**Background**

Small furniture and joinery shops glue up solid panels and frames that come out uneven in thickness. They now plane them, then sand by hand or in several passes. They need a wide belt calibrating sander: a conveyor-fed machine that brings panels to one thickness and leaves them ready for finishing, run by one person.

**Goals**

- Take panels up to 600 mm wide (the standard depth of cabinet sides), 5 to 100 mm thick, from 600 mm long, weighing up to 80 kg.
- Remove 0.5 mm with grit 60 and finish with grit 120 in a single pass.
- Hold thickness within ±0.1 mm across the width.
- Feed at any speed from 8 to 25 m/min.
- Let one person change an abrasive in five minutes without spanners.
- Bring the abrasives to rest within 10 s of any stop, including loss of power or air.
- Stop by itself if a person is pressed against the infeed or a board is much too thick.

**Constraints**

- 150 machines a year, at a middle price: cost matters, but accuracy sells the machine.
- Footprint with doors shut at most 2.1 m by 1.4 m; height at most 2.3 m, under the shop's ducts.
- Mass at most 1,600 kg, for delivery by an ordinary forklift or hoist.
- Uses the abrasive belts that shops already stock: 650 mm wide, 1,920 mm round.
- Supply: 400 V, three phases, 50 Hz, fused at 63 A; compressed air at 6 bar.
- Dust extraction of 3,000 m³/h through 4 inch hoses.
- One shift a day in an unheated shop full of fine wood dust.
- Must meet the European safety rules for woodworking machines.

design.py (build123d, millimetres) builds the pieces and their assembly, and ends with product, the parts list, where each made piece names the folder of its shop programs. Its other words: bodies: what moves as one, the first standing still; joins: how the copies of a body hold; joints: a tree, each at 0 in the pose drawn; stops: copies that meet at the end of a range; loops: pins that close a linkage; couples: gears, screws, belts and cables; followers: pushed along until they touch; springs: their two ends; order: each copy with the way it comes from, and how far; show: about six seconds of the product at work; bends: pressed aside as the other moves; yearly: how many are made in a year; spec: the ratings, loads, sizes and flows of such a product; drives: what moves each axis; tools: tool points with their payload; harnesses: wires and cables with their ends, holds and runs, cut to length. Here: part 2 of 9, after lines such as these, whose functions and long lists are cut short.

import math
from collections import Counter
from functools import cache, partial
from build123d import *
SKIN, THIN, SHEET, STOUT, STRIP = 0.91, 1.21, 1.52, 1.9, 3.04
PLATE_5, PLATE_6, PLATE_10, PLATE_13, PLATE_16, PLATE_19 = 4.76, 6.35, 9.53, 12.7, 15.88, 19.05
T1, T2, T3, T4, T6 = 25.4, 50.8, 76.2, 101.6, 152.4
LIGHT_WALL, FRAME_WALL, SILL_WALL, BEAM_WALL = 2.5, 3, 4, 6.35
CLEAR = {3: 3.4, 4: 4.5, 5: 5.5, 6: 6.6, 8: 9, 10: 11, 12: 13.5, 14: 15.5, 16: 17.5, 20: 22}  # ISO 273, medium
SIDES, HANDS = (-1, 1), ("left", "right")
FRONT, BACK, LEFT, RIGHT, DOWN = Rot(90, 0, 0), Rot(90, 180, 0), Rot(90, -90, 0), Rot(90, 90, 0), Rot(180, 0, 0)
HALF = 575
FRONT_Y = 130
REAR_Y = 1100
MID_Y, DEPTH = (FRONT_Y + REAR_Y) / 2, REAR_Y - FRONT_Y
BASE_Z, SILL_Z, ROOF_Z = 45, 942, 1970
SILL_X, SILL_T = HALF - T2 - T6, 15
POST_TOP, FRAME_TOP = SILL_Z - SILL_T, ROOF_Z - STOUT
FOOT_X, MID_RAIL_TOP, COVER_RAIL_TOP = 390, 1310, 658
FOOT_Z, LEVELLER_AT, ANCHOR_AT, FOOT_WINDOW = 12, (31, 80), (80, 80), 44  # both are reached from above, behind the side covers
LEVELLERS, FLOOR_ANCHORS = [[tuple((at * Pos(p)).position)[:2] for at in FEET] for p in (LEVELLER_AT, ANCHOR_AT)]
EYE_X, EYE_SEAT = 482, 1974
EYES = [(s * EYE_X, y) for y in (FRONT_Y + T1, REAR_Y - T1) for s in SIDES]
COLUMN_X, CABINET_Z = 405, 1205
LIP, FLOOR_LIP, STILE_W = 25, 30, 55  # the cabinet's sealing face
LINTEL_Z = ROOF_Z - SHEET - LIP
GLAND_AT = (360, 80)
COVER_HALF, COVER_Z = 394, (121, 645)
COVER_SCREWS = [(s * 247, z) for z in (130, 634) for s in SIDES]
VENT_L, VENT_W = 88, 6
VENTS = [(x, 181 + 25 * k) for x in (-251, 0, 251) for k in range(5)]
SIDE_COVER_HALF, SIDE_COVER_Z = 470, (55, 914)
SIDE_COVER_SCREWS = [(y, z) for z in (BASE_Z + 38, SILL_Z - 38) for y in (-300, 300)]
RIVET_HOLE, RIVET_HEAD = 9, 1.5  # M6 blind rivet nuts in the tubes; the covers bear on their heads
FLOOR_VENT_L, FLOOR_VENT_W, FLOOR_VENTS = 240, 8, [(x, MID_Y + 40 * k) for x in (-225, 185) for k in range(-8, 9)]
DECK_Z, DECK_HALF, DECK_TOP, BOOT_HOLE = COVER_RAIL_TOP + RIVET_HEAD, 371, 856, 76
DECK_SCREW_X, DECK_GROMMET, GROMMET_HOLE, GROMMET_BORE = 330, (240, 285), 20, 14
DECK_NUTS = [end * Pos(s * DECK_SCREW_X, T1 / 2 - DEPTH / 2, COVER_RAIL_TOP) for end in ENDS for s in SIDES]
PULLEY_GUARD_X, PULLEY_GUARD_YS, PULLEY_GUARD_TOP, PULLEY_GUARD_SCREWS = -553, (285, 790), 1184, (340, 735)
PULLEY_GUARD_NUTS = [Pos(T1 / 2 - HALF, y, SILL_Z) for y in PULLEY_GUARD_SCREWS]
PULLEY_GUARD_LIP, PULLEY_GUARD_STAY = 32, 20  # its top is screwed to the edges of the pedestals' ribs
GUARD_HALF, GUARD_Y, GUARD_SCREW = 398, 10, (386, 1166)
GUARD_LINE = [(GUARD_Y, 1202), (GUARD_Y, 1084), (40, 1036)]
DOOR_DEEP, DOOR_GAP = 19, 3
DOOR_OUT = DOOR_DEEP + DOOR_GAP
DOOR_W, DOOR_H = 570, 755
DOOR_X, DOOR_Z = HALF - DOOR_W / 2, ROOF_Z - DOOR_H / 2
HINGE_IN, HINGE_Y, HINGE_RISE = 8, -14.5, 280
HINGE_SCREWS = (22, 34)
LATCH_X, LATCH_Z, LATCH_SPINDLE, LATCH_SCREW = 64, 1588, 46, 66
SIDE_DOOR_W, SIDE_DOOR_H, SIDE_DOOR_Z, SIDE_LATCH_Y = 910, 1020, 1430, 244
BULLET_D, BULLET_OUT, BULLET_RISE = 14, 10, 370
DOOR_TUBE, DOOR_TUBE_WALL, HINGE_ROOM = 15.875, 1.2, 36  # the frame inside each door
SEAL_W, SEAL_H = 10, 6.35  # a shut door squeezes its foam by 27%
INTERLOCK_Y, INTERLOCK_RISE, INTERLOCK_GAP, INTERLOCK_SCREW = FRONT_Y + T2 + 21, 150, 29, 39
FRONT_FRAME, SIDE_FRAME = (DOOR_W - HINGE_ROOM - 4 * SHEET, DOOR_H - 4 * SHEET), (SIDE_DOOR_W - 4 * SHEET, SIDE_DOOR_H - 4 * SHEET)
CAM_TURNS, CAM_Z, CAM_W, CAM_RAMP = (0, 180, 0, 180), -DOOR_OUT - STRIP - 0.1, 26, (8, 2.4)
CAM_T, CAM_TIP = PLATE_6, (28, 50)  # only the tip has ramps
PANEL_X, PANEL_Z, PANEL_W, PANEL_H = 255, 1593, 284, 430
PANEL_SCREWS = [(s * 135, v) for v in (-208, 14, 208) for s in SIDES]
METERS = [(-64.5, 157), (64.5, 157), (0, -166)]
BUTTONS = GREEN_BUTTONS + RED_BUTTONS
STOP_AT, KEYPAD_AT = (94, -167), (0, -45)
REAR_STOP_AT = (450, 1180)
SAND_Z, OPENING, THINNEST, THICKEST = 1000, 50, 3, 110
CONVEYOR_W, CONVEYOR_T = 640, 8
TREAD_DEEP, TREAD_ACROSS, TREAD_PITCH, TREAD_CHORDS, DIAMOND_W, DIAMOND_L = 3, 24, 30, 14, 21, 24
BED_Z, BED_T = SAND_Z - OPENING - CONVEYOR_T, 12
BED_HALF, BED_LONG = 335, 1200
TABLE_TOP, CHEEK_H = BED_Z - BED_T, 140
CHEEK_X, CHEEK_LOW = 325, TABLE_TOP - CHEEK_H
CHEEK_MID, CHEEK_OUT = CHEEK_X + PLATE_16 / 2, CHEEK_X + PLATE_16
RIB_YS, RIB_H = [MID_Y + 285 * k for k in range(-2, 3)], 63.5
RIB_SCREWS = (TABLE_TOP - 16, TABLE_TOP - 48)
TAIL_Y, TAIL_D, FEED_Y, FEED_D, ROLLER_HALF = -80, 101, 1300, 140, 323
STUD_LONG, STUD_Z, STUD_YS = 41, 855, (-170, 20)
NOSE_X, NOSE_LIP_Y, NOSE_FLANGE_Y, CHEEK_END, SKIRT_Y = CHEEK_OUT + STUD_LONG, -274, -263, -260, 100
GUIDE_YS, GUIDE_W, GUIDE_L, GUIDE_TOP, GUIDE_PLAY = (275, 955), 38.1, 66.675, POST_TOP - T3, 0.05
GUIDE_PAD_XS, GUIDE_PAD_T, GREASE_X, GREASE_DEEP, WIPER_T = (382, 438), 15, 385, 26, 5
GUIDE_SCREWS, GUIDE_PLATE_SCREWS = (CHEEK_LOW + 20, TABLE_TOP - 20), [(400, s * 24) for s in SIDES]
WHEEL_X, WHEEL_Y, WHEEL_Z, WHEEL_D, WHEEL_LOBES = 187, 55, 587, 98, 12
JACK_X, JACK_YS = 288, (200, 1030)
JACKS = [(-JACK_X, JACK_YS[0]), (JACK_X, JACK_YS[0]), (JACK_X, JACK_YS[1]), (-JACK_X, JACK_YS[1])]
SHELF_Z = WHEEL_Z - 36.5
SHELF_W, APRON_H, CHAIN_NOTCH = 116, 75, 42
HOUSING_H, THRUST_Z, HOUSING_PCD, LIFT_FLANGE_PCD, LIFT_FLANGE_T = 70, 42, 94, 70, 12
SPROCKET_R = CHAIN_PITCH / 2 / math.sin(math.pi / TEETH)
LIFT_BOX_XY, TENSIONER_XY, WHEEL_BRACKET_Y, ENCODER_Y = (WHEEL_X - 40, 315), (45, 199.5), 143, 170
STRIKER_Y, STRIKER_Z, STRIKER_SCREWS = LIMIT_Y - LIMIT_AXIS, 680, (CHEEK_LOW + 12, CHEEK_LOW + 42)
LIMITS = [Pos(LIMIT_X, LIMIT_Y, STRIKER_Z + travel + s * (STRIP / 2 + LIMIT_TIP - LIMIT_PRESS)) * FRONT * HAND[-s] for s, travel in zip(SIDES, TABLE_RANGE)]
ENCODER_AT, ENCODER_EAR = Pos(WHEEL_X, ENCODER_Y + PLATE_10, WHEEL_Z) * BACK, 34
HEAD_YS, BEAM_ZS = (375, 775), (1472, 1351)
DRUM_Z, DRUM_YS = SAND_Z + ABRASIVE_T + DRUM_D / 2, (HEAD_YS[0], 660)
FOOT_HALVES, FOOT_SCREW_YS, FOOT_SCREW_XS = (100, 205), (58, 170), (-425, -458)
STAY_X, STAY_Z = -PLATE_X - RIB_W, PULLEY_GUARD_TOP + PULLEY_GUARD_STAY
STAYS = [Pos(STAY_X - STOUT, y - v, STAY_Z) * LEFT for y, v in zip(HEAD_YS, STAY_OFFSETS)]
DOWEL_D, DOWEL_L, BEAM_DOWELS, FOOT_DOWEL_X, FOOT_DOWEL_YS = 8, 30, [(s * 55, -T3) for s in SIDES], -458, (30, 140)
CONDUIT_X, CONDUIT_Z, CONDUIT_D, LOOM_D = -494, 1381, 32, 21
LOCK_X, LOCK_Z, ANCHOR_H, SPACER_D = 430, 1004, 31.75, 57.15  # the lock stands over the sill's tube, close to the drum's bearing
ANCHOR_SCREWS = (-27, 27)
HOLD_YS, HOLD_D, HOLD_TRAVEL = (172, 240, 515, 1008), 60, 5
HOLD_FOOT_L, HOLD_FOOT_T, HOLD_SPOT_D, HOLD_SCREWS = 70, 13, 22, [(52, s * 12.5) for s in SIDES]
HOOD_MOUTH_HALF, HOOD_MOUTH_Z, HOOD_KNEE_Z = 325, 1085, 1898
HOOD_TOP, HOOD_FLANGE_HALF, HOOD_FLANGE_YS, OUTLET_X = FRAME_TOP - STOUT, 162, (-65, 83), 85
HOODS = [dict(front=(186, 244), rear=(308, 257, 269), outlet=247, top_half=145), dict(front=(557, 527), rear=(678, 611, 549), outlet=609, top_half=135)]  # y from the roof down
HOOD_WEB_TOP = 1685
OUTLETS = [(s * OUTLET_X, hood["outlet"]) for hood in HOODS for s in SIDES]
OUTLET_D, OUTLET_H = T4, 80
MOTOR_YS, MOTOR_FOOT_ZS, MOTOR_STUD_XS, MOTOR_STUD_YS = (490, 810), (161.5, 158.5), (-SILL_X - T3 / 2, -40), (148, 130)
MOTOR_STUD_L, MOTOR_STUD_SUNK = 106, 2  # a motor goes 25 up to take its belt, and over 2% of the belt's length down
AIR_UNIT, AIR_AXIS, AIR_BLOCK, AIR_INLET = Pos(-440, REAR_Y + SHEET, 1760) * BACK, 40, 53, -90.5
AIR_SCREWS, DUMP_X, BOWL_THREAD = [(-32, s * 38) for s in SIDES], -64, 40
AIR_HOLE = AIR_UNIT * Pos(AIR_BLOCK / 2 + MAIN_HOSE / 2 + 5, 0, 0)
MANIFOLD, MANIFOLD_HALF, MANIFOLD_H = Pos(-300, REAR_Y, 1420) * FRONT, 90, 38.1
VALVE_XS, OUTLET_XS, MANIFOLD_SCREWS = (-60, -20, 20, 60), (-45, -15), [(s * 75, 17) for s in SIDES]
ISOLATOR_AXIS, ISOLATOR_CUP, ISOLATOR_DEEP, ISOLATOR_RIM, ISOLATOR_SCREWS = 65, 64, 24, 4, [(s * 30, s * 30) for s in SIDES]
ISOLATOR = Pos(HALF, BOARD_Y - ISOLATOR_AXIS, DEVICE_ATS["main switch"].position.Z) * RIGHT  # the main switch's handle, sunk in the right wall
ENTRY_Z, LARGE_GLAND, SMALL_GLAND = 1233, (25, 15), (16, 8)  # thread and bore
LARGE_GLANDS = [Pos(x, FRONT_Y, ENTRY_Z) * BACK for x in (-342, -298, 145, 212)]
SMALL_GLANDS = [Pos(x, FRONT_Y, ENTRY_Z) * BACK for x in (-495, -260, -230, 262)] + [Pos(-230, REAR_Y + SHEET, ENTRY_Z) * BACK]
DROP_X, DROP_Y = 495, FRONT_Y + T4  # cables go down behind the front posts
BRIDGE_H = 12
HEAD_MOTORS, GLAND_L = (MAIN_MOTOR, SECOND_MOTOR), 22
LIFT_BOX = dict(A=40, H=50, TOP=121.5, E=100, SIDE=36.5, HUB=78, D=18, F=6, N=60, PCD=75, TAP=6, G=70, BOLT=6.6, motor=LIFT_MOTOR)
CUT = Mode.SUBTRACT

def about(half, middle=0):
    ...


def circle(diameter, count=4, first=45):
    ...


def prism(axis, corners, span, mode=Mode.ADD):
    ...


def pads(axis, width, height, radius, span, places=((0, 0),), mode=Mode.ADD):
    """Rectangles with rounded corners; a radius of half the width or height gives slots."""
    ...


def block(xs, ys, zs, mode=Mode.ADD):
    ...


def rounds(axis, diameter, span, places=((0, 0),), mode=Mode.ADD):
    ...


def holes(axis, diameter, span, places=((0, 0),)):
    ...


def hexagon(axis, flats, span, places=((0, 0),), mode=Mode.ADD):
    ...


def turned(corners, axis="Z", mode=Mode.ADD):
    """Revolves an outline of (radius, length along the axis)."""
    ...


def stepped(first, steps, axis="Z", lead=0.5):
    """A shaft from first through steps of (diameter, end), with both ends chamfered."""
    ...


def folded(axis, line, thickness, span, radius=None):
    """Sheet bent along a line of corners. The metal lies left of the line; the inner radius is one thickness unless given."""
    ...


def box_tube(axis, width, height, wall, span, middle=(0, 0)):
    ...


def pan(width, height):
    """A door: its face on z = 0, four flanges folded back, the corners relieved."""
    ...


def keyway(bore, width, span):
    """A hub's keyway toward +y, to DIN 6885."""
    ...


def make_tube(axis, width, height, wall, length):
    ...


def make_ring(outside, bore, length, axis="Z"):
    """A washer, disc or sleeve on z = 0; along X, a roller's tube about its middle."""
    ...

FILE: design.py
@cache
def make_flanged_bush(bore, outside, length, flange, thickness):
    """The flange stands on z = 0 and the sleeve runs down."""
    with BuildPart() as part:
        stepped(thickness - length, [(outside, 0), (flange, thickness)], lead=0.3)
        holes("Z", bore, (-length, length))
    return part.part


@cache
def make_inner_ring(bore, outside, width):
    """Stands on z = 0, with the ball row as a rib."""
    rim = bore + 0.32 * (outside - bore)
    with BuildPart() as part:
        stepped(0, [(rim, 0.3 * width), (rim + 4, 0.7 * width), (rim, width)], lead=0.3)
        holes("Z", bore, (0, width))
    return part.part


@cache
def make_outer_ring(bore, outside, width):
    """With a recessed rubber seal at each side."""
    r, lip = outside / 2, bore / 2 + 0.16 * (outside - bore) + 0.05
    half = [(lip + 2, 0.3 * width - 0.05), (lip, 0.3 * width - 0.05), (lip, 0.4), (0.87 * r, 0.4), (0.87 * r, 0), (r - 0.3, 0), (r, 0.3)]
    with BuildPart() as part:
        turned(half + [(radius, width - z) for radius, z in half[::-1]])
    return part.part


INSERTS = {30: dict(seat=62, rim=40, short=15.9, long=22.2, grub=6, at=17.2, lead=0.5), 40: dict(seat=80, rim=53, short=19, long=30.2, grub=8, at=24, lead=1.5)}  # UC206, UC208
GRUB_ANGLES = (30, 150)


@cache
def make_insert_outer(bore, spherical=False):
    size = INSERTS[bore]
    r0, r1 = size["rim"] / 2 + 0.1, size["seat"] / 2
    with BuildPart() as part:
        turned([(r0, -9.5), (r1 - 6, -9.5), (r1 - 5, -8), (r1 - 3.5, -9.5), (r1 + spherical, -9.5), (r1 + spherical, 9.5), (r1 - 3.5, 9.5), (r1 - 5, 8), (r1 - 6, 9.5), (r0, 9.5), (r0, 4.1), (r0 + 2, 4.1), (r0 + 2, -4.1), (r0, -4.1)])
        if spherical:
            Sphere(r1, mode=Mode.INTERSECT)
    return part.part


@cache
def make_insert_inner(bore):
    """The inner ring about the bearing's middle, with the ball row as a rib; its long end, with two grub screws, points to +z."""
    size = INSERTS[bore]
    with BuildPart() as part:
        stepped(-size["short"], [(size["rim"], -4), (size["rim"] + 4, 4), (size["rim"], size["long"])], lead=size["lead"])
        holes("Z", bore, about(40))
        with Locations(*grub_places(bore)):
            Cylinder(size["grub"] / 2, 20, mode=CUT)
    return part.part


def grub_places(bore):
    size = INSERTS[bore]
    return [Rot(0, 0, a) * Pos(bore / 2 + size["grub"], 0, size["at"]) * RIGHT for a in GRUB_ANGLES]


def flange_bolts(u):
    return [Pos(x, y, u["thick"]) for x, y in circle(u["circle"])]


def make_flange_unit(u):
    with BuildPart() as part:
        if u["spigot"]:
            stepped(-u["spigot"], [(u["boss"] - 0.04, 0), (u["across"], u["thick"])])
        else:
            pads("Z", u["across"], u["across"], 12.5, (0, u["thick"]))
        turned([(0, 0), (u["boss"] / 2, 0), (u["boss"] / 2, u["high"], 5), (0, u["high"])])
        holes("Z", INSERTS[u["bore"]]["seat"], about(40))
        holes("Z", 12, about(40), circle(u["circle"]))
    return part.part


def motor_front(m):
    return -0.14 * m["AC"] - (16 if "P" in m else 0)


def motor_gland(m):
    """The mouth of the gland on the terminal box."""
    box = Rot(0, 0, -90 * m.get("SIDE", 0)) * Pos(0, m["AD"] - 22, motor_front(m) - 0.55 * m["BOX"])
    return box * m["ENTRY"] * Pos(0, 0, m["BOX"] / 2 + GLAND_L)


def make_motor_case(m):
    """Shaft along +z from its shoulder at z = 0; feet toward -y, terminal box toward +y or, on the side, +x."""
    front, back, radius = motor_front(m), 0.4 * m["AC"] - m["LB"], m["AC"] / 2
    end = -m["LB"] - m.get("BRAKE", 0)
    with BuildPart() as part:
        with BuildSketch(Plane.XY.offset(back)):
            Circle(0.88 * radius)
            with PolarLocations(0.9 * radius, 28):
                Rectangle(0.2 * radius, 0.04 * radius)
        extrude(amount=front - back)
        turned([(0, end), (radius, end, 0.1 * radius), (radius, back), (0, back)])  # fan cowl
        for k in (0.3, 0.5, 0.7):
            turned([(k * radius, end), ((k + 0.1) * radius, end), ((k + 0.1) * radius, end + 3), (k * radius, end + 3)], mode=CUT)  # its grille
        pads("X" if "SIDE" in m else "Y", m["BOX"], m["BOX"], 8, (0.6 * radius, m["AD"]), [(0, front - 0.55 * m["BOX"])])
        with Locations(motor_gland(m)):
            Cylinder(m["GLAND"] / 2 + 2, 2 * GLAND_L, align=(Align.CENTER, Align.CENTER, Align.MAX))
        if "P" in m:
            stepped(front - 1, [(0.65 * m["P"], -11), (m["P"], 0), (m["N"] - 0.02, m["T"])])
            holes("Z", m["S"], (-11, 0), circle(m["M"]))
        else:
            turned([(0, front), (0.92 * radius, front), (0.92 * radius, 0.35 * front, 12), (0.4 * radius, 0.35 * front), (0.4 * radius, -2), (0, -2)])
            for s in SIDES:
                toe, heel, sole = s * (m["A"] / 2 + 1.4 * m["K"]), s * 0.5 * radius, -m["H"]
                prism("Z", [(heel, sole), (toe, sole), (toe, sole + m["HA"]), (1.3 * heel, sole + m["HA"]), (1.3 * heel, -0.55 * radius), (heel, -0.55 * radius)], about(m["B"] / 2 + 1.5 * m["K"], -m["C"] - m["B"] / 2))
            holes("Y", m["K"], (-m["H"], m["HA"] - m["H"]), [(s * m["A"] / 2, -m["C"] - b) for s in SIDES for b in (0, m["B"])])
            eye = front - 1.1 * m["BOX"] - 30
            rounds("Y", 30, (0.8 * radius, radius + 6), [(0, eye)])
            with Locations(Pos(0, radius + 26, eye) * RIGHT):
                Torus(21, 6)  # lifting eye
        turned(rotor_line(m, 0.1, 10), mode=CUT)
    return part.part


def rotor_line(m, play, end):
    front, back, neck, core = -0.14 * m["AC"] - 22 + play, 0.4 * m["AC"] - m["LB"] - play, m["D"] / 2 + 3 + play, 0.22 * m["AC"] + 4 * play
    return [(0, back - 20), (neck, back - 20), (neck, back), (core, back), (core, front), (neck, front), (neck, end), (0, end)]


def keyed_end(m):
    stepped(-1, [(m["D"], m["E"])])
    pads("Y", m["F"], m["E"] - 10, m["F"] / 2, (0, m["GA"] - m["D"] / 2), [(0, m["E"] / 2)])


def make_motor_rotor(m):
    with BuildPart() as part:
        turned(rotor_line(m, 0, 0))
        keyed_end(m)
        holes("Z", m["TAP"], (m["E"] - 2.25 * m["TAP"], m["E"]))
    return part.part


def wheel_line(b, play):
    hub, wheel, half = b["D"] / 2 + 6 + play, 0.75 * b["A"] - 0.5 + play, 0.2 * b["A"] + play
    return [(0, -b["HUB"] / 2), (hub, -b["HUB"] / 2), (hub, -half), (wheel, -half), (wheel, half), (hub, half), (hub, b["HUB"] / 2), (0, b["HUB"] / 2)]


def make_worm_case(b):
    """The output runs along z; the worm lies at x = A along y, with the motor's flange at y = G."""
    m, worm = b["motor"], [(b["A"], 0)]
    bolts = [(b["A"] + u, v) for u, v in circle(m["M"])]
    with BuildPart() as part:
        pads("Z", b["H"] + b["A"] / 2, b["E"], 10, about(b["SIDE"] - 2), [(b["A"] / 4 - b["H"] / 2, 0)])
        for s in SIDES:
            pads("Y", b["H"], 1.4 * b["SIDE"], 5, (s * b["E"] / 2, s * (b["E"] / 2 - 6)), [(-0.35 * b["H"], 0)], CUT)  # pockets between the feet
        pads("Y", 2 * (b["TOP"] - b["H"] - b["A"]), 0.52 * m["M"], 12, about(b["E"] / 2), worm)
        stepped(-b["HUB"] / 2, [(b["N"] - 0.04, -b["SIDE"]), (b["PCD"] + 2.5 * b["TAP"], b["SIDE"]), (b["N"] - 0.04, b["HUB"] / 2)])
        rounds("Y", 0.5 * m["M"], (0, b["G"]), worm)
        rounds("Y", m["P"], (b["G"] - 0.06 * m["P"], b["G"]), worm)
        holes("Y", m["N"], (b["G"] - m["T"] - 0.5, b["G"]), worm)
        holes("Y", b["BOLT"], (b["G"] - 0.06 * m["P"], b["G"]), bolts)
        pads("Y", 2 * b["BOLT"], 4 * b["BOLT"], b["BOLT"], (b["E"] / 2 - 10, b["E"] / 2), [(u, v + math.copysign(b["BOLT"], v)) for u, v in bolts], CUT)  # room for their heads
        holes("Y", m["D"] + 12.2, (b["G"] - m["E"] - 5.1, b["G"]), worm)
        holes("Y", b["A"] / 2 + 0.2, (9.9 - b["E"] / 2, b["G"]), worm)
        holes("Y", b["A"] / 2 + 4.2, (9.9 - b["E"] / 2, 20.1 - b["E"] / 2), worm)
        holes("Y", 11.2, (-b["E"] / 2, 0), worm)
        turned(wheel_line(b, 0.1), mode=CUT)
        for s in SIDES:
            holes("Z", b["TAP"], (s * b["SIDE"], s * (b["SIDE"] - 2 * b["TAP"])), circle(b["PCD"]))
    return part.part


def make_worm_wheel(b):
    with BuildPart() as part:
        turned(wheel_line(b, 0))
        holes("Z", b["D"], about(b["HUB"]))
        keyway(b["D"], b["F"], about(b["HUB"]))
    return part.part


def make_worm(b, tail=0):
    """In the motor's own frame: z = 0 is the flange's face. A tail runs out of the far side, with a flat."""
    m, far = b["motor"], b["G"] + b["E"] / 2
    with BuildPart() as part:
        stepped(m["T"] + 1, [(m["D"] + 12, m["E"] + 5), (b["A"] / 2, far - 20), (b["A"] / 2 + 4, far - 10), (11, far + tail)])
        holes("Z", m["D"], (0, m["E"] + 1))
        keyway(m["D"], m["F"], (0, m["E"] + 1))
        if tail:
            block((4.5, 6), about(6), (far + 2, far + tail), CUT)
    return part.part


# ---------------------------------------------------------------- Frame and housing: one weldment


def make_post():
    return make_tube("Z", T6, T4, FRAME_WALL, POST_TOP - BASE_Z)


def make_foot():
    return make_tube("Z", T4, T4, SILL_WALL, BASE_Z - FOOT_Z - PLATE_10)


def make_foot_plate():
    through = about(PLATE_10 / 2)
    with BuildPart() as part:
        prism("Z", [(-56, -56, 6), (56, -56, 6), (102, 56, 6), (102, 104, 6), (0, 104, 6), (-56, 56, 6)], through)
        holes("Z", 18, through, [ANCHOR_AT])  # for an M16 anchor
        holes("Z", 16, through, [LEVELLER_AT])
    return part.part


def make_levelling_foot():
    with BuildPart() as part:
        turned([(0, 0), (25, 0), (25, 4), (12, 9), (8, 9), (8, 50), (0, 50)])
        hexagon("Z", 10, (50, 60))
    return part.part


def make_base_sheet():
    """Shuts the base from below; the motors draw air through its slots."""
    with BuildPart() as part:
        pads("Z", 2 * HALF - 10, DEPTH - 10, 0, (-SKIN, 0), [(0, MID_Y)])
        pads("Z", 2 * (HALF - FOOT_X), 2 * T4, 2 * SILL_WALL - 2, (-SKIN, 0), [(s * HALF, y) for s in SIDES for y in (FRONT_Y, REAR_Y)], CUT)
        pads("Z", FLOOR_VENT_L, FLOOR_VENT_W, FLOOR_VENT_W / 2, (-SKIN, 0), FLOOR_VENTS, CUT)
        pads("Z", ANCHOR_AT[0] - LEVELLER_AT[0] + FOOT_WINDOW, FOOT_WINDOW, FOOT_WINDOW / 2, (-SKIN, 0), [((x + u) / 2, y) for (x, y), (u, _) in zip(LEVELLERS, FLOOR_ANCHORS)], CUT)
    return part.part


def make_end_rail():
    with BuildPart() as part:
        box_tube("X", T2, T4, FRAME_WALL, about(SILL_X))
        holes("Y", RIVET_HOLE, (-T1, 0), [(x, z - BASE_Z - T2) for x, z in COVER_SCREWS[:2]])
    return part.part


def make_cover_rail():
    with BuildPart() as part:
        box_tube("X", T1, T2, LIGHT_WALL, about(SILL_X))
        holes("Y", RIVET_HOLE, (-T1, 0), [(x, z - COVER_RAIL_TOP + T1) for x, z in COVER_SCREWS[2:]])
        holes("Z", RIVET_HOLE, (0, T1), [(s * DECK_SCREW_X, 0) for s in SIDES])
    return part.part


def motor_rail(length):
    box_tube("Y", T3, T2, FRAME_WALL, about(length / 2))
    holes("Z", 19.05, about(T1), [(0, y + s * half - MID_Y) for y, half in zip(MOTOR_YS, MOTOR_STUD_YS) for s in SIDES])


def make_base_rail():
    with BuildPart() as part:
        motor_rail(DEPTH - 2 * T4)
    return part.part


def make_motor_bearer():
    with BuildPart() as part:
        motor_rail(DEPTH - 2 * T2)
    return part.part


def make_motor_stud():
    """Its shank is welded into both walls of the rail and dressed flush, so the lower nut runs right down."""
    with BuildPart() as part:
        stepped(-T2, [(19.05, -MOTOR_STUD_SUNK), (16, MOTOR_STUD_L)], lead=1.5)
        turned([(0, MOTOR_STUD_L - 3.46), (2, MOTOR_STUD_L), (0, MOTOR_STUD_L)], mode=CUT)  # centre hole
    return part.part


def shelf():
    """The plate between two posts that carries two lift housings."""
    pads("Z", 2 * SILL_X, SHELF_W, 0, (0, PLATE_13))
    holes("Z", 42, (0, PLATE_13), [(s * JACK_X, 0) for s in SIDES])
    holes("Z", 8, (0, PLATE_13), [(s * JACK_X + u, v) for s in SIDES for u, v in circle(HOUSING_PCD)])


def make_front_shelf():
    x, y = LIFT_BOX_XY[0], LIFT_BOX_XY[1] - JACK_YS[0]
    with BuildPart() as part:
        shelf()
        pads("Z", 110, 130, 10, (0, PLATE_13), [(x, y - 18)])  # tongue for the worm box
        holes("Z", LIFT_BOX["N"], (0, PLATE_13), [(x, y)])
        holes("Z", CLEAR[6], (0, PLATE_13), [(x + u, y + v) for u, v in circle(LIFT_BOX["PCD"])])
        pads("Z", 17, 57, 8.5, (0, PLATE_13), [(TENSIONER_XY[0], 0)], CUT)  # chain take-up
    return part.part


def make_rear_shelf():
    with BuildPart() as part:
        shelf()
    return part.part


def make_shelf_apron():
    """Two of these make a deep channel of each shelf. Their ends meet on the posts and are welded all round; the chain passes through the notches."""
    far = SHELF_W / 2 - 1
    with BuildPart() as part:
        folded("Z", [(SILL_X, 0), (SILL_X, far), (-SILL_X, far), (-SILL_X, 0)], PLATE_5, (-APRON_H, 0))
        pads("Y", 22, 2 * CHAIN_NOTCH, 5, about(10, far), [(s * round(JACK_X + SPROCKET_R), 0) for s in SIDES], CUT)
        pads("Y", 250, 2 * CHAIN_NOTCH, 5, about(10, far), [(LIFT_BOX_XY[0] - 30, 0)], CUT)
    return part.part


def make_wheel_bracket():
    """One holds the handwheel's bush, the other the encoder."""
    half = ENCODER_EAR + 6
    with BuildPart() as part:
        prism("Y", [(-half, SHELF_Z - WHEEL_Z), (half, SHELF_Z - WHEEL_Z), (half, 20, 12), (-half, 20, 12)], (0, PLATE_10))
        holes("Y", 20, (0, PLATE_10))
        holes("Y", 4, (0, PLATE_10), [(s * ENCODER_EAR, 0) for s in SIDES])
    return part.part


def make_limit_bar():
    heights = [at.position.Z for at in LIMITS]
    with BuildPart() as part:
        block(about(20), (0, PLATE_6), (heights[0] - 55, POST_TOP - T3))
        holes("Y", 4, (0, PLATE_6), [(s * 10, z) for s in SIDES for z in heights])  # EN 50047 switches
    return part.part


def make_sill():
    return make_tube("Y", T4, T3, SILL_WALL, DEPTH - 2 * T4)


def make_guide_pad():
    """The four pads are milled in one plane, and tapped, once the frame is welded."""
    with BuildPart() as part:
        block(GUIDE_PAD_XS, about(T3 / 2), (-GUIDE_PAD_T, 0))
        holes("Z", 12, (-GUIDE_PAD_T, 0), GUIDE_PLATE_SCREWS)
    return part.part


def sill_plate(s, edge, setback):
    """Milled flat after welding. Its outer edge steps to x = edge between the corners of the frame."""
    corner, near, far = HALF - T2, FRONT_Y + setback, REAR_Y - setback
    prism("Z", [(s * x, y) for x, y in ((SILL_X, FRONT_Y), (corner, FRONT_Y), (corner, near), (edge, near), (edge, far), (corner, far), (corner, REAR_Y), (SILL_X, REAR_Y))], (-SILL_T, 0))
    holes("Z", 10, (-SILL_T, 0), [(s * (SILL_X + u), y + v) for y in HOLD_YS for u, v in HOLD_SCREWS])


def make_left_sill_plate():
    with BuildPart() as part:
        sill_plate(-1, SILL_X + T4, T4)
        holes("Z", 12, (-SILL_T, 0), [(x, y + s * v) for y, v in zip(HEAD_YS, FOOT_SCREW_YS) for x in FOOT_SCREW_XS for s in SIDES])
        holes("Z", DOWEL_D, (-SILL_T, 0), [(FOOT_DOWEL_X, y + s * v) for y, v in zip(HEAD_YS, FOOT_DOWEL_YS) for s in SIDES])
    return part.part


def make_right_sill_plate():
    with BuildPart() as part:
        sill_plate(1, HALF - T1, T2)
        holes("Z", 8, (-SILL_T, 0), [(LOCK_X, y + v) for y in DRUM_YS for v in ANCHOR_SCREWS])
        holes("Z", 25, (-SILL_T, 0), [(DROP_X, MID_Y + s * (MID_Y - DROP_Y - 20)) for s in SIDES])  # for cables
    return part.part


def make_upright():
    return make_tube("Z", T2, T2, LIGHT_WALL, FRAME_TOP - BASE_Z)


def make_side_rail():
    """One drilling suits all four. The upright holes take the pulley guard under the drive door; the low rails lie upside down and drain by them."""
    with BuildPart() as part:
        box_tube("Y", T1, T2, LIGHT_WALL, about(DEPTH / 2 - T2))
        holes("X", RIVET_HOLE, (0, T1), [(y, z - SILL_Z + T1) for y, z in SIDE_COVER_SCREWS[2:]])
        holes("Z", RIVET_HOLE, (0, T1), [(0, MID_Y - y) for y in PULLEY_GUARD_SCREWS])
    return part.part


def make_top_side_rail():
    return make_tube("Y", T2, T2, LIGHT_WALL, DEPTH - 2 * T2)


def make_top_cross_rail():
    with BuildPart() as part:
        box_tube("X", T2, T3, LIGHT_WALL, about(HALF - T2))
        holes("Z", 35, about(T3), [(s * EYE_X, 0) for s in SIDES])
    return part.part


def make_mid_rail():
    return make_tube("X", T2, T2, LIGHT_WALL, 2 * (HALF - T2))


def make_eye_boss():
    with BuildPart() as part:
        stepped(-86, [(34.925, 0)])
        holes("Z", 16, (-34, 0))
    return part.part


def make_latch_keeper():
    with BuildPart() as part:
        prism("X", [(0, -25), (24, -25, 5), (24, 25, 5), (0, 25)], about(STRIP / 2))
    return part.part


def make_roof():
    with BuildPart() as part:
        pads("Z", 2 * HALF, DEPTH, 2 * LIGHT_WALL, (0, STOUT), [(0, MID_Y)])
        holes("Z", OUTLET_D - 4, (0, STOUT), OUTLETS)
        holes("Z", 36, (0, STOUT), EYES)
    return part.part


def wall(half, low, top, gap_half, gap_top, span):
    """A sheet across the housing, with the opening that the work passes."""
    prism("Y", [(-half, low), (-gap_half, low), (-gap_half, gap_top), (gap_half, gap_top), (gap_half, low), (half, low), (half, top, SHEET), (-half, top, SHEET)], span)


def on_wall(place):
    return place.position.X, place.position.Z


def make_front_wall():
    with BuildPart() as part:
        wall(HALF - SHEET, SILL_Z, ROOF_Z - SHEET, COLUMN_X + SHEET, CABINET_Z, (-SHEET, 0))
        holes("Y", CONDUIT_D - 3, (-SHEET, 0), [(CONDUIT_X, CONDUIT_Z)])
        holes("Y", LARGE_GLAND[0] + 0.5, (-SHEET, 0), [on_wall(at) for at in LARGE_GLANDS])
        holes("Y", SMALL_GLAND[0] + 0.5, (-SHEET, 0), [on_wall(at) for at in SMALL_GLANDS[:-1]])
    return part.part


def make_rear_wall():
    with BuildPart() as part:
        wall(HALF - 5, POST_TOP - 10, FRAME_TOP - 5, SILL_X, SAND_Z + 8, (0, SHEET))
        holes("Y", 22.5, (0, SHEET), [REAR_STOP_AT])
        holes("Y", GROMMET_HOLE, (0, SHEET), [on_wall(AIR_HOLE)])
        holes("Y", SMALL_GLAND[0] + 0.5, (0, SHEET), [on_wall(SMALL_GLANDS[-1])])
        holes("Y", CLEAR[6], (0, SHEET), [on_wall(at * Pos(p)) for at, places in ((AIR_UNIT, AIR_SCREWS), (MANIFOLD, MANIFOLD_SCREWS)) for p in places])
    return part.part


def make_column():
    half = (HALF - COLUMN_X) / 2
    with BuildPart() as part:
        folded("Z", [(-half, FRONT_Y), (-half, 0), (half, 0), (half, FRONT_Y)], SHEET, (0, CABINET_Z - BASE_Z))
    return part.part


def make_guard_tab():
    edge = COLUMN_X - GUARD_SCREW[0]
    with BuildPart() as part:
        prism("Y", [(-14, -30, 5), (edge, -30), (edge, 30), (-14, 30, 5)], (0, PLATE_6))
        holes("Y", 8, (0, PLATE_6))
    return part.part


def make_cabinet_floor():
    with BuildPart() as part:
        folded("X", [(0, FLOOR_LIP), (0, 0), (FRONT_Y - SHEET, 0)], SHEET, about(HALF - SHEET))
    return part.part


def make_cabinet_shell():
    top = ROOF_Z - CABINET_Z
    with BuildPart() as part:
        folded("Y", [(HALF, 0), (HALF, top), (-HALF, top), (-HALF, 0)], SHEET, (0, FRONT_Y))
        holes("Z", 32.5, (top - SHEET, top), [GLAND_AT])
        y, z = ISOLATOR.position.Y, ISOLATOR.position.Z - CABINET_Z
        holes("X", ISOLATOR_CUP + 0.5, (0, HALF), [(y, z)])
        holes("X", CLEAR[4], (0, HALF), [(y + u, z + v) for u, v in ISOLATOR_SCREWS])
        holes("X", CLEAR[5], about(HALF), [(HINGE_Y + u, DOOR_Z - CABINET_Z + s * HINGE_RISE) for s in SIDES for u in HINGE_SCREWS])
    return part.part


def make_lintel():
    with BuildPart() as part:
        prism("Y", [(SHEET - HALF, 0), (HALF - SHEET, 0), (HALF - SHEET, LIP, 2), (SHEET - HALF, LIP, 2)], (0, STRIP))
    return part.part


def make_mullion():
    with BuildPart() as part:
        block(about(LIP), (0, STRIP), (FLOOR_LIP, LINTEL_Z - CABINET_Z))
    return part.part


def make_stile():
    with BuildPart() as part:
        block((-STILE_W, 0), about(STRIP / 2), (FLOOR_LIP, LINTEL_Z - CABINET_Z))
        pads("Y", 32, 16, 2, about(STRIP), [(0, DOOR_Z - CABINET_Z + s * HINGE_RISE) for s in SIDES], CUT)  # the hinges' arms pass here
    return part.part


def make_hinge_pocket():
    """Welded all round and up its corners behind a stile's notch, it keeps the hinge outside the sealed room."""
    wide, deep, half = 20, 34, 20
    with BuildPart() as part:
        folded("Y", [(0, half), (-wide, half), (-wide, -half), (0, -half)], SHEET, (0, deep - 2 * SHEET))
        folded("Z", [(0, deep), (-wide, deep), (-wide, 0)], SHEET, about(half - 2 * SHEET))
    return part.part


def make_interlock_tab():
    edge = FRONT_Y + T2 - INTERLOCK_Y
    with BuildPart() as part:
        prism("X", [(edge, -46), (14, -46, 5), (14, 46, 5), (edge, 46)], about(PLATE_6 / 2))
        holes("X", 4, about(PLATE_6), [(0, s * INTERLOCK_SCREW) for s in SIDES])
    return part.part


def make_bridge():
    with BuildPart() as part:
        half = [(9, 0), (15, 0), (15, BRIDGE_H, 4)]
        prism("Y", [(-9, 7, 2), (9, 7, 2), *half, *[(-x, *rest) for x, *rest in half[::-1]]], about(PLATE_5 / 2))
    return part.part


def make_dust_outlet():
    return make_ring(OUTLET_D, OUTLET_D - 3, OUTLET_H)  # takes 4 inch hose


def hood_lines(hood):
    return list(zip(hood["front"], (HOOD_TOP, HOOD_MOUTH_Z))), list(zip(hood["rear"], (HOOD_TOP, HOOD_KNEE_Z, HOOD_MOUTH_Z)))


def hood_lean(hood):
    return math.degrees(math.atan((HOOD_MOUTH_HALF - hood["top_half"]) / (HOOD_TOP - HOOD_MOUTH_Z)))


def make_hood_flange():
    """A hood's top: it lies against the roof, and its rim stands out round the sheets."""
    near, far = HOOD_FLANGE_YS
    with BuildPart() as part:
        pads("Z", 2 * HOOD_FLANGE_HALF, far - near, 3, (0, STOUT), [(0, (near + far) / 2)])
        holes("Z", OUTLET_D - 4, (0, STOUT), [(s * OUTLET_X, 0) for s in SIDES])
    return part.part


def make_hood_face(hood, face):
    """A tapering sheet between the hood's flange and its mouth."""
    with BuildPart() as part:
        folded("X", hood_lines(hood)[face], THIN, about(HOOD_MOUTH_HALF))
        prism("Y", [(-HOOD_MOUTH_HALF, HOOD_MOUTH_Z), (HOOD_MOUTH_HALF, HOOD_MOUTH_Z), (hood["top_half"], HOOD_TOP), (-hood["top_half"], HOOD_TOP)], (FRONT_Y, REAR_Y), Mode.INTERSECT)
    return part.part


def make_hood_end(hood):
    """Drawn upright, hanging from z = 0; it leans out when fitted."""
    front, rear = hood_lines(hood)
    corners = [(y - 1, z) for y, z in front] + [(y + 2.5, z) for y, z in rear[::-1]]
    with BuildPart() as part:
        prism("X", [(y, min((z - HOOD_TOP) / math.cos(math.radians(hood_lean(hood))), -0.25)) for y, z in corners], about(THIN / 2))
    return part.part


def make_hood_web(hood):
    """It holds a hood's faces apart against the suction."""
    front, rear = [[(y0 + (y1 - y0) * (z - z0) / (z1 - z0), z) for z in (HOOD_MOUTH_Z + 1, HOOD_WEB_TOP)] for *_, (y1, z1), (y0, z0) in hood_lines(hood)]
    with BuildPart() as part:
        prism("X", [(y + THIN, z) for y, z in front] + rear[::-1], about(THIN / 2))
    return part.part


def hood_end_places(hood):
    return [Pos(s * hood["top_half"], 0, HOOD_TOP) * Rot(0, -s * hood_lean(hood), 0) * Pos(s * THIN / 2, 0, 0) for s in SIDES]


def make_first_hood_front():
    return make_hood_face(HOODS[0], 0)


def make_first_hood_back():
    return make_hood_face(HOODS[0], 1)


def make_first_hood_end():
    return make_hood_end(HOODS[0])


def make_first_hood_web():
    return make_hood_web(HOODS[0])


def make_second_hood_front():
    return make_hood_face(HOODS[1], 0)


def make_second_hood_back():
    return make_hood_face(HOODS[1], 1)


def make_second_hood_end():
    return make_hood_end(HOODS[1])


def make_second_hood_web():
    return make_hood_web(HOODS[1])


def make_eye_bolt():  # DIN 580 M16
    with BuildPart() as part:
        turned([(0, -27), (7, -27), (8, -26), (8, 0), (17.5, 0), (17.5, 5), (10, 12), (0, 12)])
        with Locations(Pos(0, 0, 31.6) * FRONT):
            Torus(24.5, 7)
    return part.part


# ---------------------------------------------------------------- Covers, guard and doors


def end_cover():
    pads("Y", 2 * COVER_HALF, COVER_Z[1] - COVER_Z[0], 4, (-STOUT, 0), [(0, sum(COVER_Z) / 2)])
    pads("Y", VENT_L, VENT_W, VENT_W / 2, (-STOUT, 0), VENTS, CUT)
    holes("Y", CLEAR[6], (-STOUT, 0), COVER_SCREWS)


def make_front_cover():
    with BuildPart() as part:
        end_cover()
        holes("Y", 20, (-STOUT, 0), [(WHEEL_X, WHEEL_Z)])
    return part.part


def make_rear_cover():
    with BuildPart() as part:
        end_cover()
    return part.part


def make_side_cover():
    with BuildPart() as part:
        pads("X", 2 * SIDE_COVER_HALF, SIDE_COVER_Z[1] - SIDE_COVER_Z[0], 4, (0, SHEET), [(0, sum(SIDE_COVER_Z) / 2)])
        pads("X", VENT_L, VENT_W, VENT_W / 2, (0, SHEET), VENTS, CUT)  # cooling air for the motors
        holes("X", CLEAR[6], (0, SHEET), SIDE_COVER_SCREWS)
    return part.part


def make_deck():
    """The tray under the table: it keeps hands and dust from the lift chain, the motors and their belts."""
    top, floor = DECK_TOP - DECK_Z, (0, THIN)
    with BuildPart() as part:
        folded("Y", [(-DECK_HALF, top), (-DECK_HALF, 0), (DECK_HALF, 0), (DECK_HALF, top)], THIN, (FRONT_Y, REAR_Y))
        holes("Z", BOOT_HOLE, floor, JACKS)
        holes("Z", CLEAR[6], floor, [(at.position.X, at.position.Y) for at in DECK_NUTS])
        holes("Z", GROMMET_HOLE, floor, [DECK_GROMMET])
        pads("X", T3 + 6, 2 * (GUIDE_L + GUIDE_PAD_T + 8), 3, about(HALF), [(y, top) for y in GUIDE_YS], CUT)  # the guides reach through the walls
        pads("Z", 2 * (DECK_HALF - CHEEK_OUT + 4), 27, 3, (0, top), [(DECK_HALF, STRIKER_Y)], CUT)  # the striker runs here
    return part.part

def make_pulley_guard():
    face, back, (near, far), foot, top = PULLEY_GUARD_X, STAY_X - 8, PULLEY_GUARD_YS, SILL_Z + RIVET_HEAD, PULLEY_GUARD_TOP
    with BuildPart() as part:
        folded("Y", [(3 - HALF, foot), (face, foot), (face, top), (back, top)], STOUT, (near + STOUT, far - STOUT))
        folded("Y", [(back, top), (STAY_X, top), (STAY_X, top + PULLEY_GUARD_LIP)], STOUT, (near + STOUT, STAYS[1].position.Y + 60))
        folded("Z", [(back, near), (face, near), (face, far), (back, far)], STOUT, (foot + 2 * STOUT, top - STOUT))
        holes("Z", CLEAR[6], about(5, foot), [(at.position.X, at.position.Y) for at in PULLEY_GUARD_NUTS])
        holes("X", CLEAR[6], about(5, STAY_X), [(at.position.Y, STAY_Z) for at in STAYS])
        pads("X", VENT_W, VENT_L, VENT_W / 2, about(5, face), [(y + 25 * k, DRUM_Z - 30) for y in DRUM_YS for k in range(-2, 3)], CUT)  # the belts are seen and cooled through these
    return part.part


def make_infeed_guard():
    with BuildPart() as part:
        folded("X", GUARD_LINE, SHEET, about(GUARD_HALF))
        pads("Y", 9, 24, 4.5, about(5, GUARD_Y), [(s * GUARD_SCREW[0], GUARD_SCREW[1]) for s in SIDES], CUT)
    return part.part


def make_switch_tab():
    """It reaches back from the right column and carries the thickness switch."""
    with BuildPart() as part:
        pads("Z", 100, 30, 4, (-PLATE_13, 0), [(-30, -5)])
        holes("Z", 4, (-PLATE_13, 0), [(s * 10, 0) for s in SIDES])  # EN 50047 switch
    return part.part


def latch_cutout(x, y):
    pads("Z", 27, 118, 3, (-SHEET, 0), [(x, y)], CUT)
    holes("Z", CLEAR[4], (-SHEET, 0), [(x, y + s * LATCH_SCREW) for s in SIDES])


def front_door(s):
    pan(DOOR_W, DOOR_H)
    latch_cutout(s * (LATCH_X - DOOR_X), LATCH_Z - DOOR_Z)
    for k in SIDES:
        block(about(SHEET, s * DOOR_W / 2), about(7, k * HINGE_RISE), (-DOOR_DEEP, -2 * SHEET - 0.5), CUT)  # passes the hinge's arm


def make_left_door():
    with BuildPart() as part:
        front_door(-1)
    return part.part


def make_right_door():
    x, y = PANEL_X - DOOR_X, PANEL_Z - DOOR_Z
    with BuildPart() as part:
        front_door(1)
        pads("Z", PANEL_W - 30, PANEL_H - 30, 5, (-SHEET, 0), [(x, y)], CUT)
        holes("Z", CLEAR[4], (-SHEET, 0), [(x + u, y + v) for u, v in PANEL_SCREWS])
    return part.part


def make_side_door():
    with BuildPart() as part:
        pan(SIDE_DOOR_W, SIDE_DOOR_H)
        latch_cutout(SIDE_LATCH_Y - MID_Y, 0)
        holes("Z", CLEAR[4], (-SHEET, 0), [(INTERLOCK_Y + INTERLOCK_GAP - MID_Y, INTERLOCK_RISE + s * INTERLOCK_SCREW) for s in SIDES])
    return part.part


@cache
def make_door_seal(width, height):
    """A ring of foam strip on the door's frame, at its free thickness."""
    span = (-DOOR_TUBE / 2 - SEAL_H, -DOOR_TUBE / 2)
    with BuildPart() as part:
        pads("Z", width - DOOR_TUBE + SEAL_W, height - DOOR_TUBE + SEAL_W, 0, span)
        pads("Z", width - DOOR_TUBE - SEAL_W, height - DOOR_TUBE - SEAL_W, 0, span, mode=CUT)
    return part.part


def make_front_door_bar():
    return make_tube("X", DOOR_TUBE, DOOR_TUBE, DOOR_TUBE_WALL, FRONT_FRAME[0])


def make_front_door_post():
    return make_tube("Y", DOOR_TUBE, DOOR_TUBE, DOOR_TUBE_WALL, FRONT_FRAME[1] - 2 * DOOR_TUBE)


def make_side_door_bar():
    return make_tube("X", DOOR_TUBE, DOOR_TUBE, DOOR_TUBE_WALL, SIDE_FRAME[0])


def make_side_door_post():
    return make_tube("Y", DOOR_TUBE, DOOR_TUBE, DOOR_TUBE_WALL, SIDE_FRAME[1] - 2 * DOOR_TUBE)


@cache
def make_interlock():
    """The sensor and its coded magnet have like cases."""
    with BuildPart() as part:
        pads("Z", 25, 88, 2, (0, 13))
        pads("Z", 25, 64, 0, (13, 18))
        holes("Z", CLEAR[4], (0, 13), [(0, s * INTERLOCK_SCREW) for s in SIDES])
    return part.part


def make_hinge_arm():
    with BuildPart() as part:
        prism("Z", [(-2, 0), (2, 0), (2, 15), (HINGE_IN - SHEET, 15), (HINGE_IN - SHEET, 41), (-2, 41)], about(6))
        stepped(-20, [(5, -6), (10, 6), (5, 20)])
        holes("X", 5, (-2, HINGE_IN), [(u, 0) for u in HINGE_SCREWS])
    return part.part


def make_hinge_leaf():
    back = SHEET - DOOR_OUT - HINGE_Y
    with BuildPart() as part:
        prism("Z", [(-30, back), (4.9, back), (4.9, 5, 4.9), (-5, 5, 4.9), (-5, back + 2.5), (-30, back + 2.5)], about(20))
        block(about(6), (back, 6), about(6.1), CUT)
        holes("Z", 5.1, about(20))
    return part.part


def make_bullet_pin():
    with BuildPart() as part:
        turned([(0, -40), (6.5, -40, 6), (6.5, 0), (4, 0), (4, 27), (3, 29), (0, 29)])
        block((-BULLET_OUT, 0), about(4), (-33, 0))  # welding flat
    return part.part


def make_bullet_socket():
    with BuildPart() as part:
        turned([(4.05, 0), (6.5, 0), (6.5, 40, 6), (0, 40), (0, 30), (4.05, 30)])
        block(about(4), (-BULLET_D / 2, -4.5), (0, 33))  # welding flat
    return part.part


def make_latch_case():
    with BuildPart() as part:
        pads("Z", 36, 145, 5, (0, 5))
        chamfer(part.edges().group_by(Axis.Z)[-1], 1.5)
        pads("Z", 26.5, 117.5, 3, (-18, 0))
        holes("Z", 14.1, (-18, 5), [(0, LATCH_SPINDLE)])
        holes("Z", 4, (0, 4.2), [(0, s * LATCH_SCREW) for s in SIDES])
    return part.part


def make_latch_button():
    with BuildPart() as part:
        prism("Z", [(-10, -66, 9.9), (10, -66, 9.9), (10, -33), (-10, -33)], (5, 9))
        holes("Z", 12, (8, 9), [(0, -50)])
        pads("Z", 1.6, 7, 0, (6, 8), [(0, -50)], CUT)  # keyway
    return part.part


def make_latch_handle():
    with BuildPart() as part:
        prism("Z", [(-10, -77), (10, -77), (10, 20, 9.9), (-10, 20, 9.9)], (5.1, 10))
        chamfer(part.edges().group_by(Axis.Z)[-1], 1.5)
        stepped(CAM_Z, [(18, -18.1), (14, 6)])
        pads("Z", 8, 8, 1, (CAM_Z - CAM_T + 0.3, CAM_Z))
        holes("Z", 5, (CAM_Z - CAM_T + 0.3, CAM_Z + 9))
    return part.part


def make_latch_cam():
    with BuildPart() as part:
        pads("Z", CAM_TIP[1] + 14, CAM_W, 3, (-CAM_T, 0), [(CAM_TIP[1] / 2 - 7, 0)])
        for s in SIDES:
            prism("X", [(s * CAM_W / 2, 0), (s * (CAM_W / 2 - CAM_RAMP[0]), 0), (s * CAM_W / 2, -CAM_RAMP[1])], CAM_TIP, CUT)  # the ramps draw the door onto its seal
        pads("Z", 8.1, 8.1, 0.5, (-CAM_T, 0), mode=CUT)
    return part.part


# ---------------------------------------------------------------- Controls


def make_control_plate():
    with BuildPart() as part:
        pads("Z", PANEL_W, PANEL_H, 3, (-SHEET, 0))
        holes("Z", 22.5, (-SHEET, 0), [*BUTTONS, STOP_AT])  # IEC 60947-5-1, 22 mm devices
        pads("Z", 3.2, 4, 0, (-SHEET, 0), [(u, v + 11) for u, v in (*BUTTONS, STOP_AT)], CUT)
        pads("Z", 45.2, 45.2, 0, (-SHEET, 0), METERS, CUT)  # IEC 61554, 48 x 48 meters
        pads("Z", 128, 100, 0, (-SHEET, 0), [KEYPAD_AT], CUT)
        holes("Z", CLEAR[4], (-SHEET, 0), PANEL_SCREWS)
    return part.part


def make_meter_case():
    with BuildPart() as part:
        pads("Z", 48, 48, 2, (0, 9))
        pads("Z", 44.6, 44.6, 1, (-40, 0))
        pads("Z", 42, 42, 1, (6, 9), mode=CUT)
        rounds("Z", 8, (6, 9), [(12, -12)])  # zero screw over the pointer's pivot
        block((-16, 12), about(0.6, -12), (7.6, 8.4))  # pointer
        pads("Z", 30, 12, 1, (-42, -40))  # terminals
    return part.part


def make_meter_dial():
    with BuildPart() as part:
        pads("Z", 42, 42, 1, (6, 7.4))
        holes("Z", 8, (6, 8), [(12, -12)])
        with Locations((12, -12, 7.4)):
            with PolarLocations(27, 7, 90, 90, endpoint=True):
                Box(5, 0.8, 0.8, mode=CUT)
    return part.part


@cache
def make_panel_clip(width, height):
    with BuildPart() as part:
        pads("Z", width + 7, height + 7, 2, (-8, 0))
        pads("Z", width, height, 1, (-8, 0), mode=CUT)
    return part.part


KEYS = [(-38 + 21 * i, 6 - 16 * j) for i in range(3) for j in range(4)]
WIDE_KEYS = [(35, 6 - 16 * j) for j in range(4)]


def keypad(mode):
    pads("Z", 104, 68, 2, (1, 2), [(0, -18)], mode)
    pads("Z", 15, 11, 1.5, (2, 5), KEYS, mode)
    pads("Z", 22, 11, 1.5, (2, 5), WIDE_KEYS, mode)


def make_controller():
    with BuildPart() as part:
        pads("Z", 136, 108, 3, (0, 4))
        pads("Z", 127.6, 99.6, 1, (-45, 0))
        keypad(CUT)
        pads("Z", 82, 24, 2, (2, 4), [(0, 30)], CUT)
    return part.part


def make_controller_keys():
    with BuildPart() as part:
        keypad(Mode.ADD)
    return part.part


def make_controller_display():
    with BuildPart() as part:
        pads("Z", 82, 24, 2, (2, 3.5), [(0, 30)])
    return part.part


@cache
def make_bezel():
    with BuildPart() as part:
        turned([(4.1, -16), (11, -16), (11, 0), (14.75, 0), (14.75, 11, 2), (11.35, 11), (11.35, 2), (4.1, 2), (4.1, -4), (6.1, -4), (6.1, -11), (4.1, -11)])
    return part.part


BUTTON_STEM = [(11.25, 6), (4, 6), (4, -4), (6, -4), (6, -7), (0, -7)]


@cache
def make_button():
    with BuildPart() as part:
        turned([(0, 11.5), (11.25, 11.5, 1), *BUTTON_STEM])
    return part.part


def make_mushroom():
    with BuildPart() as part:
        turned([(0, 33), (20, 31, 5), (20, 20), (11.25, 18), *BUTTON_STEM])
    return part.part


def make_contact_block():
    with BuildPart() as part:
        rounds("Z", 29, (-16, 0))
        pads("Z", 30, 38, 2, (-44, -16))
        holes("Z", 22, (-15, 0))
        holes("Z", 6, (-44, -41), [(a * 8, b * 13) for a in SIDES for b in SIDES])  # terminal screws
    return part.part


def make_supply_gland():
    with BuildPart() as part:
        turned([(0, -11), (16, -11), (16, 16), (19.5, 16), (19.5, 43, 4), (0, 43)])
        hexagon("Z", 41, (0, 7))
        hexagon("Z", 40, (16, 32))
        holes("Z", 17, (-11, 43))
    return part.part


# ---------------------------------------------------------------- Table and conveyor


def make_bed():
    with BuildPart() as part:
        prism("X", [(-BED_LONG / 2, 0), (BED_LONG / 2, 0), (BED_LONG / 2, BED_T - 3), (BED_LONG / 2 - 15, BED_T), (15 - BED_LONG / 2, BED_T), (-BED_LONG / 2, BED_T - 3)], about(BED_HALF))
    return part.part


def make_bed_rib():
    with BuildPart() as part:
        block(about(CHEEK_X), about(PLATE_16 / 2), (-RIB_H, 0))
        for s in SIDES:
            holes("X", 8, about(20, s * CHEEK_X), [(0, z - TABLE_TOP) for z in RIB_SCREWS])
    return part.part


def both_ends(places):
    """Places (y, z) at the infeed, and their mirror images at the outfeed."""
    return [*places, *[(2 * MID_Y - y, *rest) for y, *rest in places[::-1]]]


CHEEK_STUDS = both_ends([(y, STUD_Z) for y in STUD_YS])
CHEEK_LINE = both_ends([(CHEEK_END, TABLE_TOP), (CHEEK_END, TABLE_TOP - 65), (-40, CHEEK_LOW)])
NIP_Y, NIP_TOP = MID_Y + BED_LONG / 2 + 2, BED_Z + CONVEYOR_T - TREAD_DEEP
NIP_GUARD = [(FEED_Y + 75, TABLE_TOP), (FEED_Y + 30, NIP_TOP), (NIP_Y, NIP_TOP, 4), (NIP_Y, TABLE_TOP)]  # the cheek rises past the belt's edge and shuts the feed roller's nip
SUPPORT_NOTCH, SUPPORT_FLAT, TAKE_UP_SLOT, TAIL_FLAT, TAIL_SEAT, TAIL_END = 20.4, 6, 80, 12, 30.01, 366
GUIDE_NECK, GUIDE_FACE = (GUIDE_TOP - GUIDE_L - OPENING + THINNEST, GUIDE_TOP + THICKEST - OPENING), CHEEK_OUT + PLATE_16 + 0.1
GUIDE_FLANK, WIPER_HALF, WIPER_BACK = GUIDE_W / 2 + GUIDE_PLAY, 26, GUIDE_FACE + 6
GUIDE_JAW = [(s * y, z) for s in SIDES for y, z in [(GUIDE_FLANK, 0), (GUIDE_FLANK, 3.5 - GUIDE_L), (GUIDE_FLANK + 3.5, -GUIDE_L)][::s]]
WIPER_LINE = [(CHEEK_OUT + 2, -WIPER_HALF), (WIPER_BACK, -WIPER_HALF, 5), (WIPER_BACK, WIPER_HALF, 5), (CHEEK_OUT + 2, WIPER_HALF)]
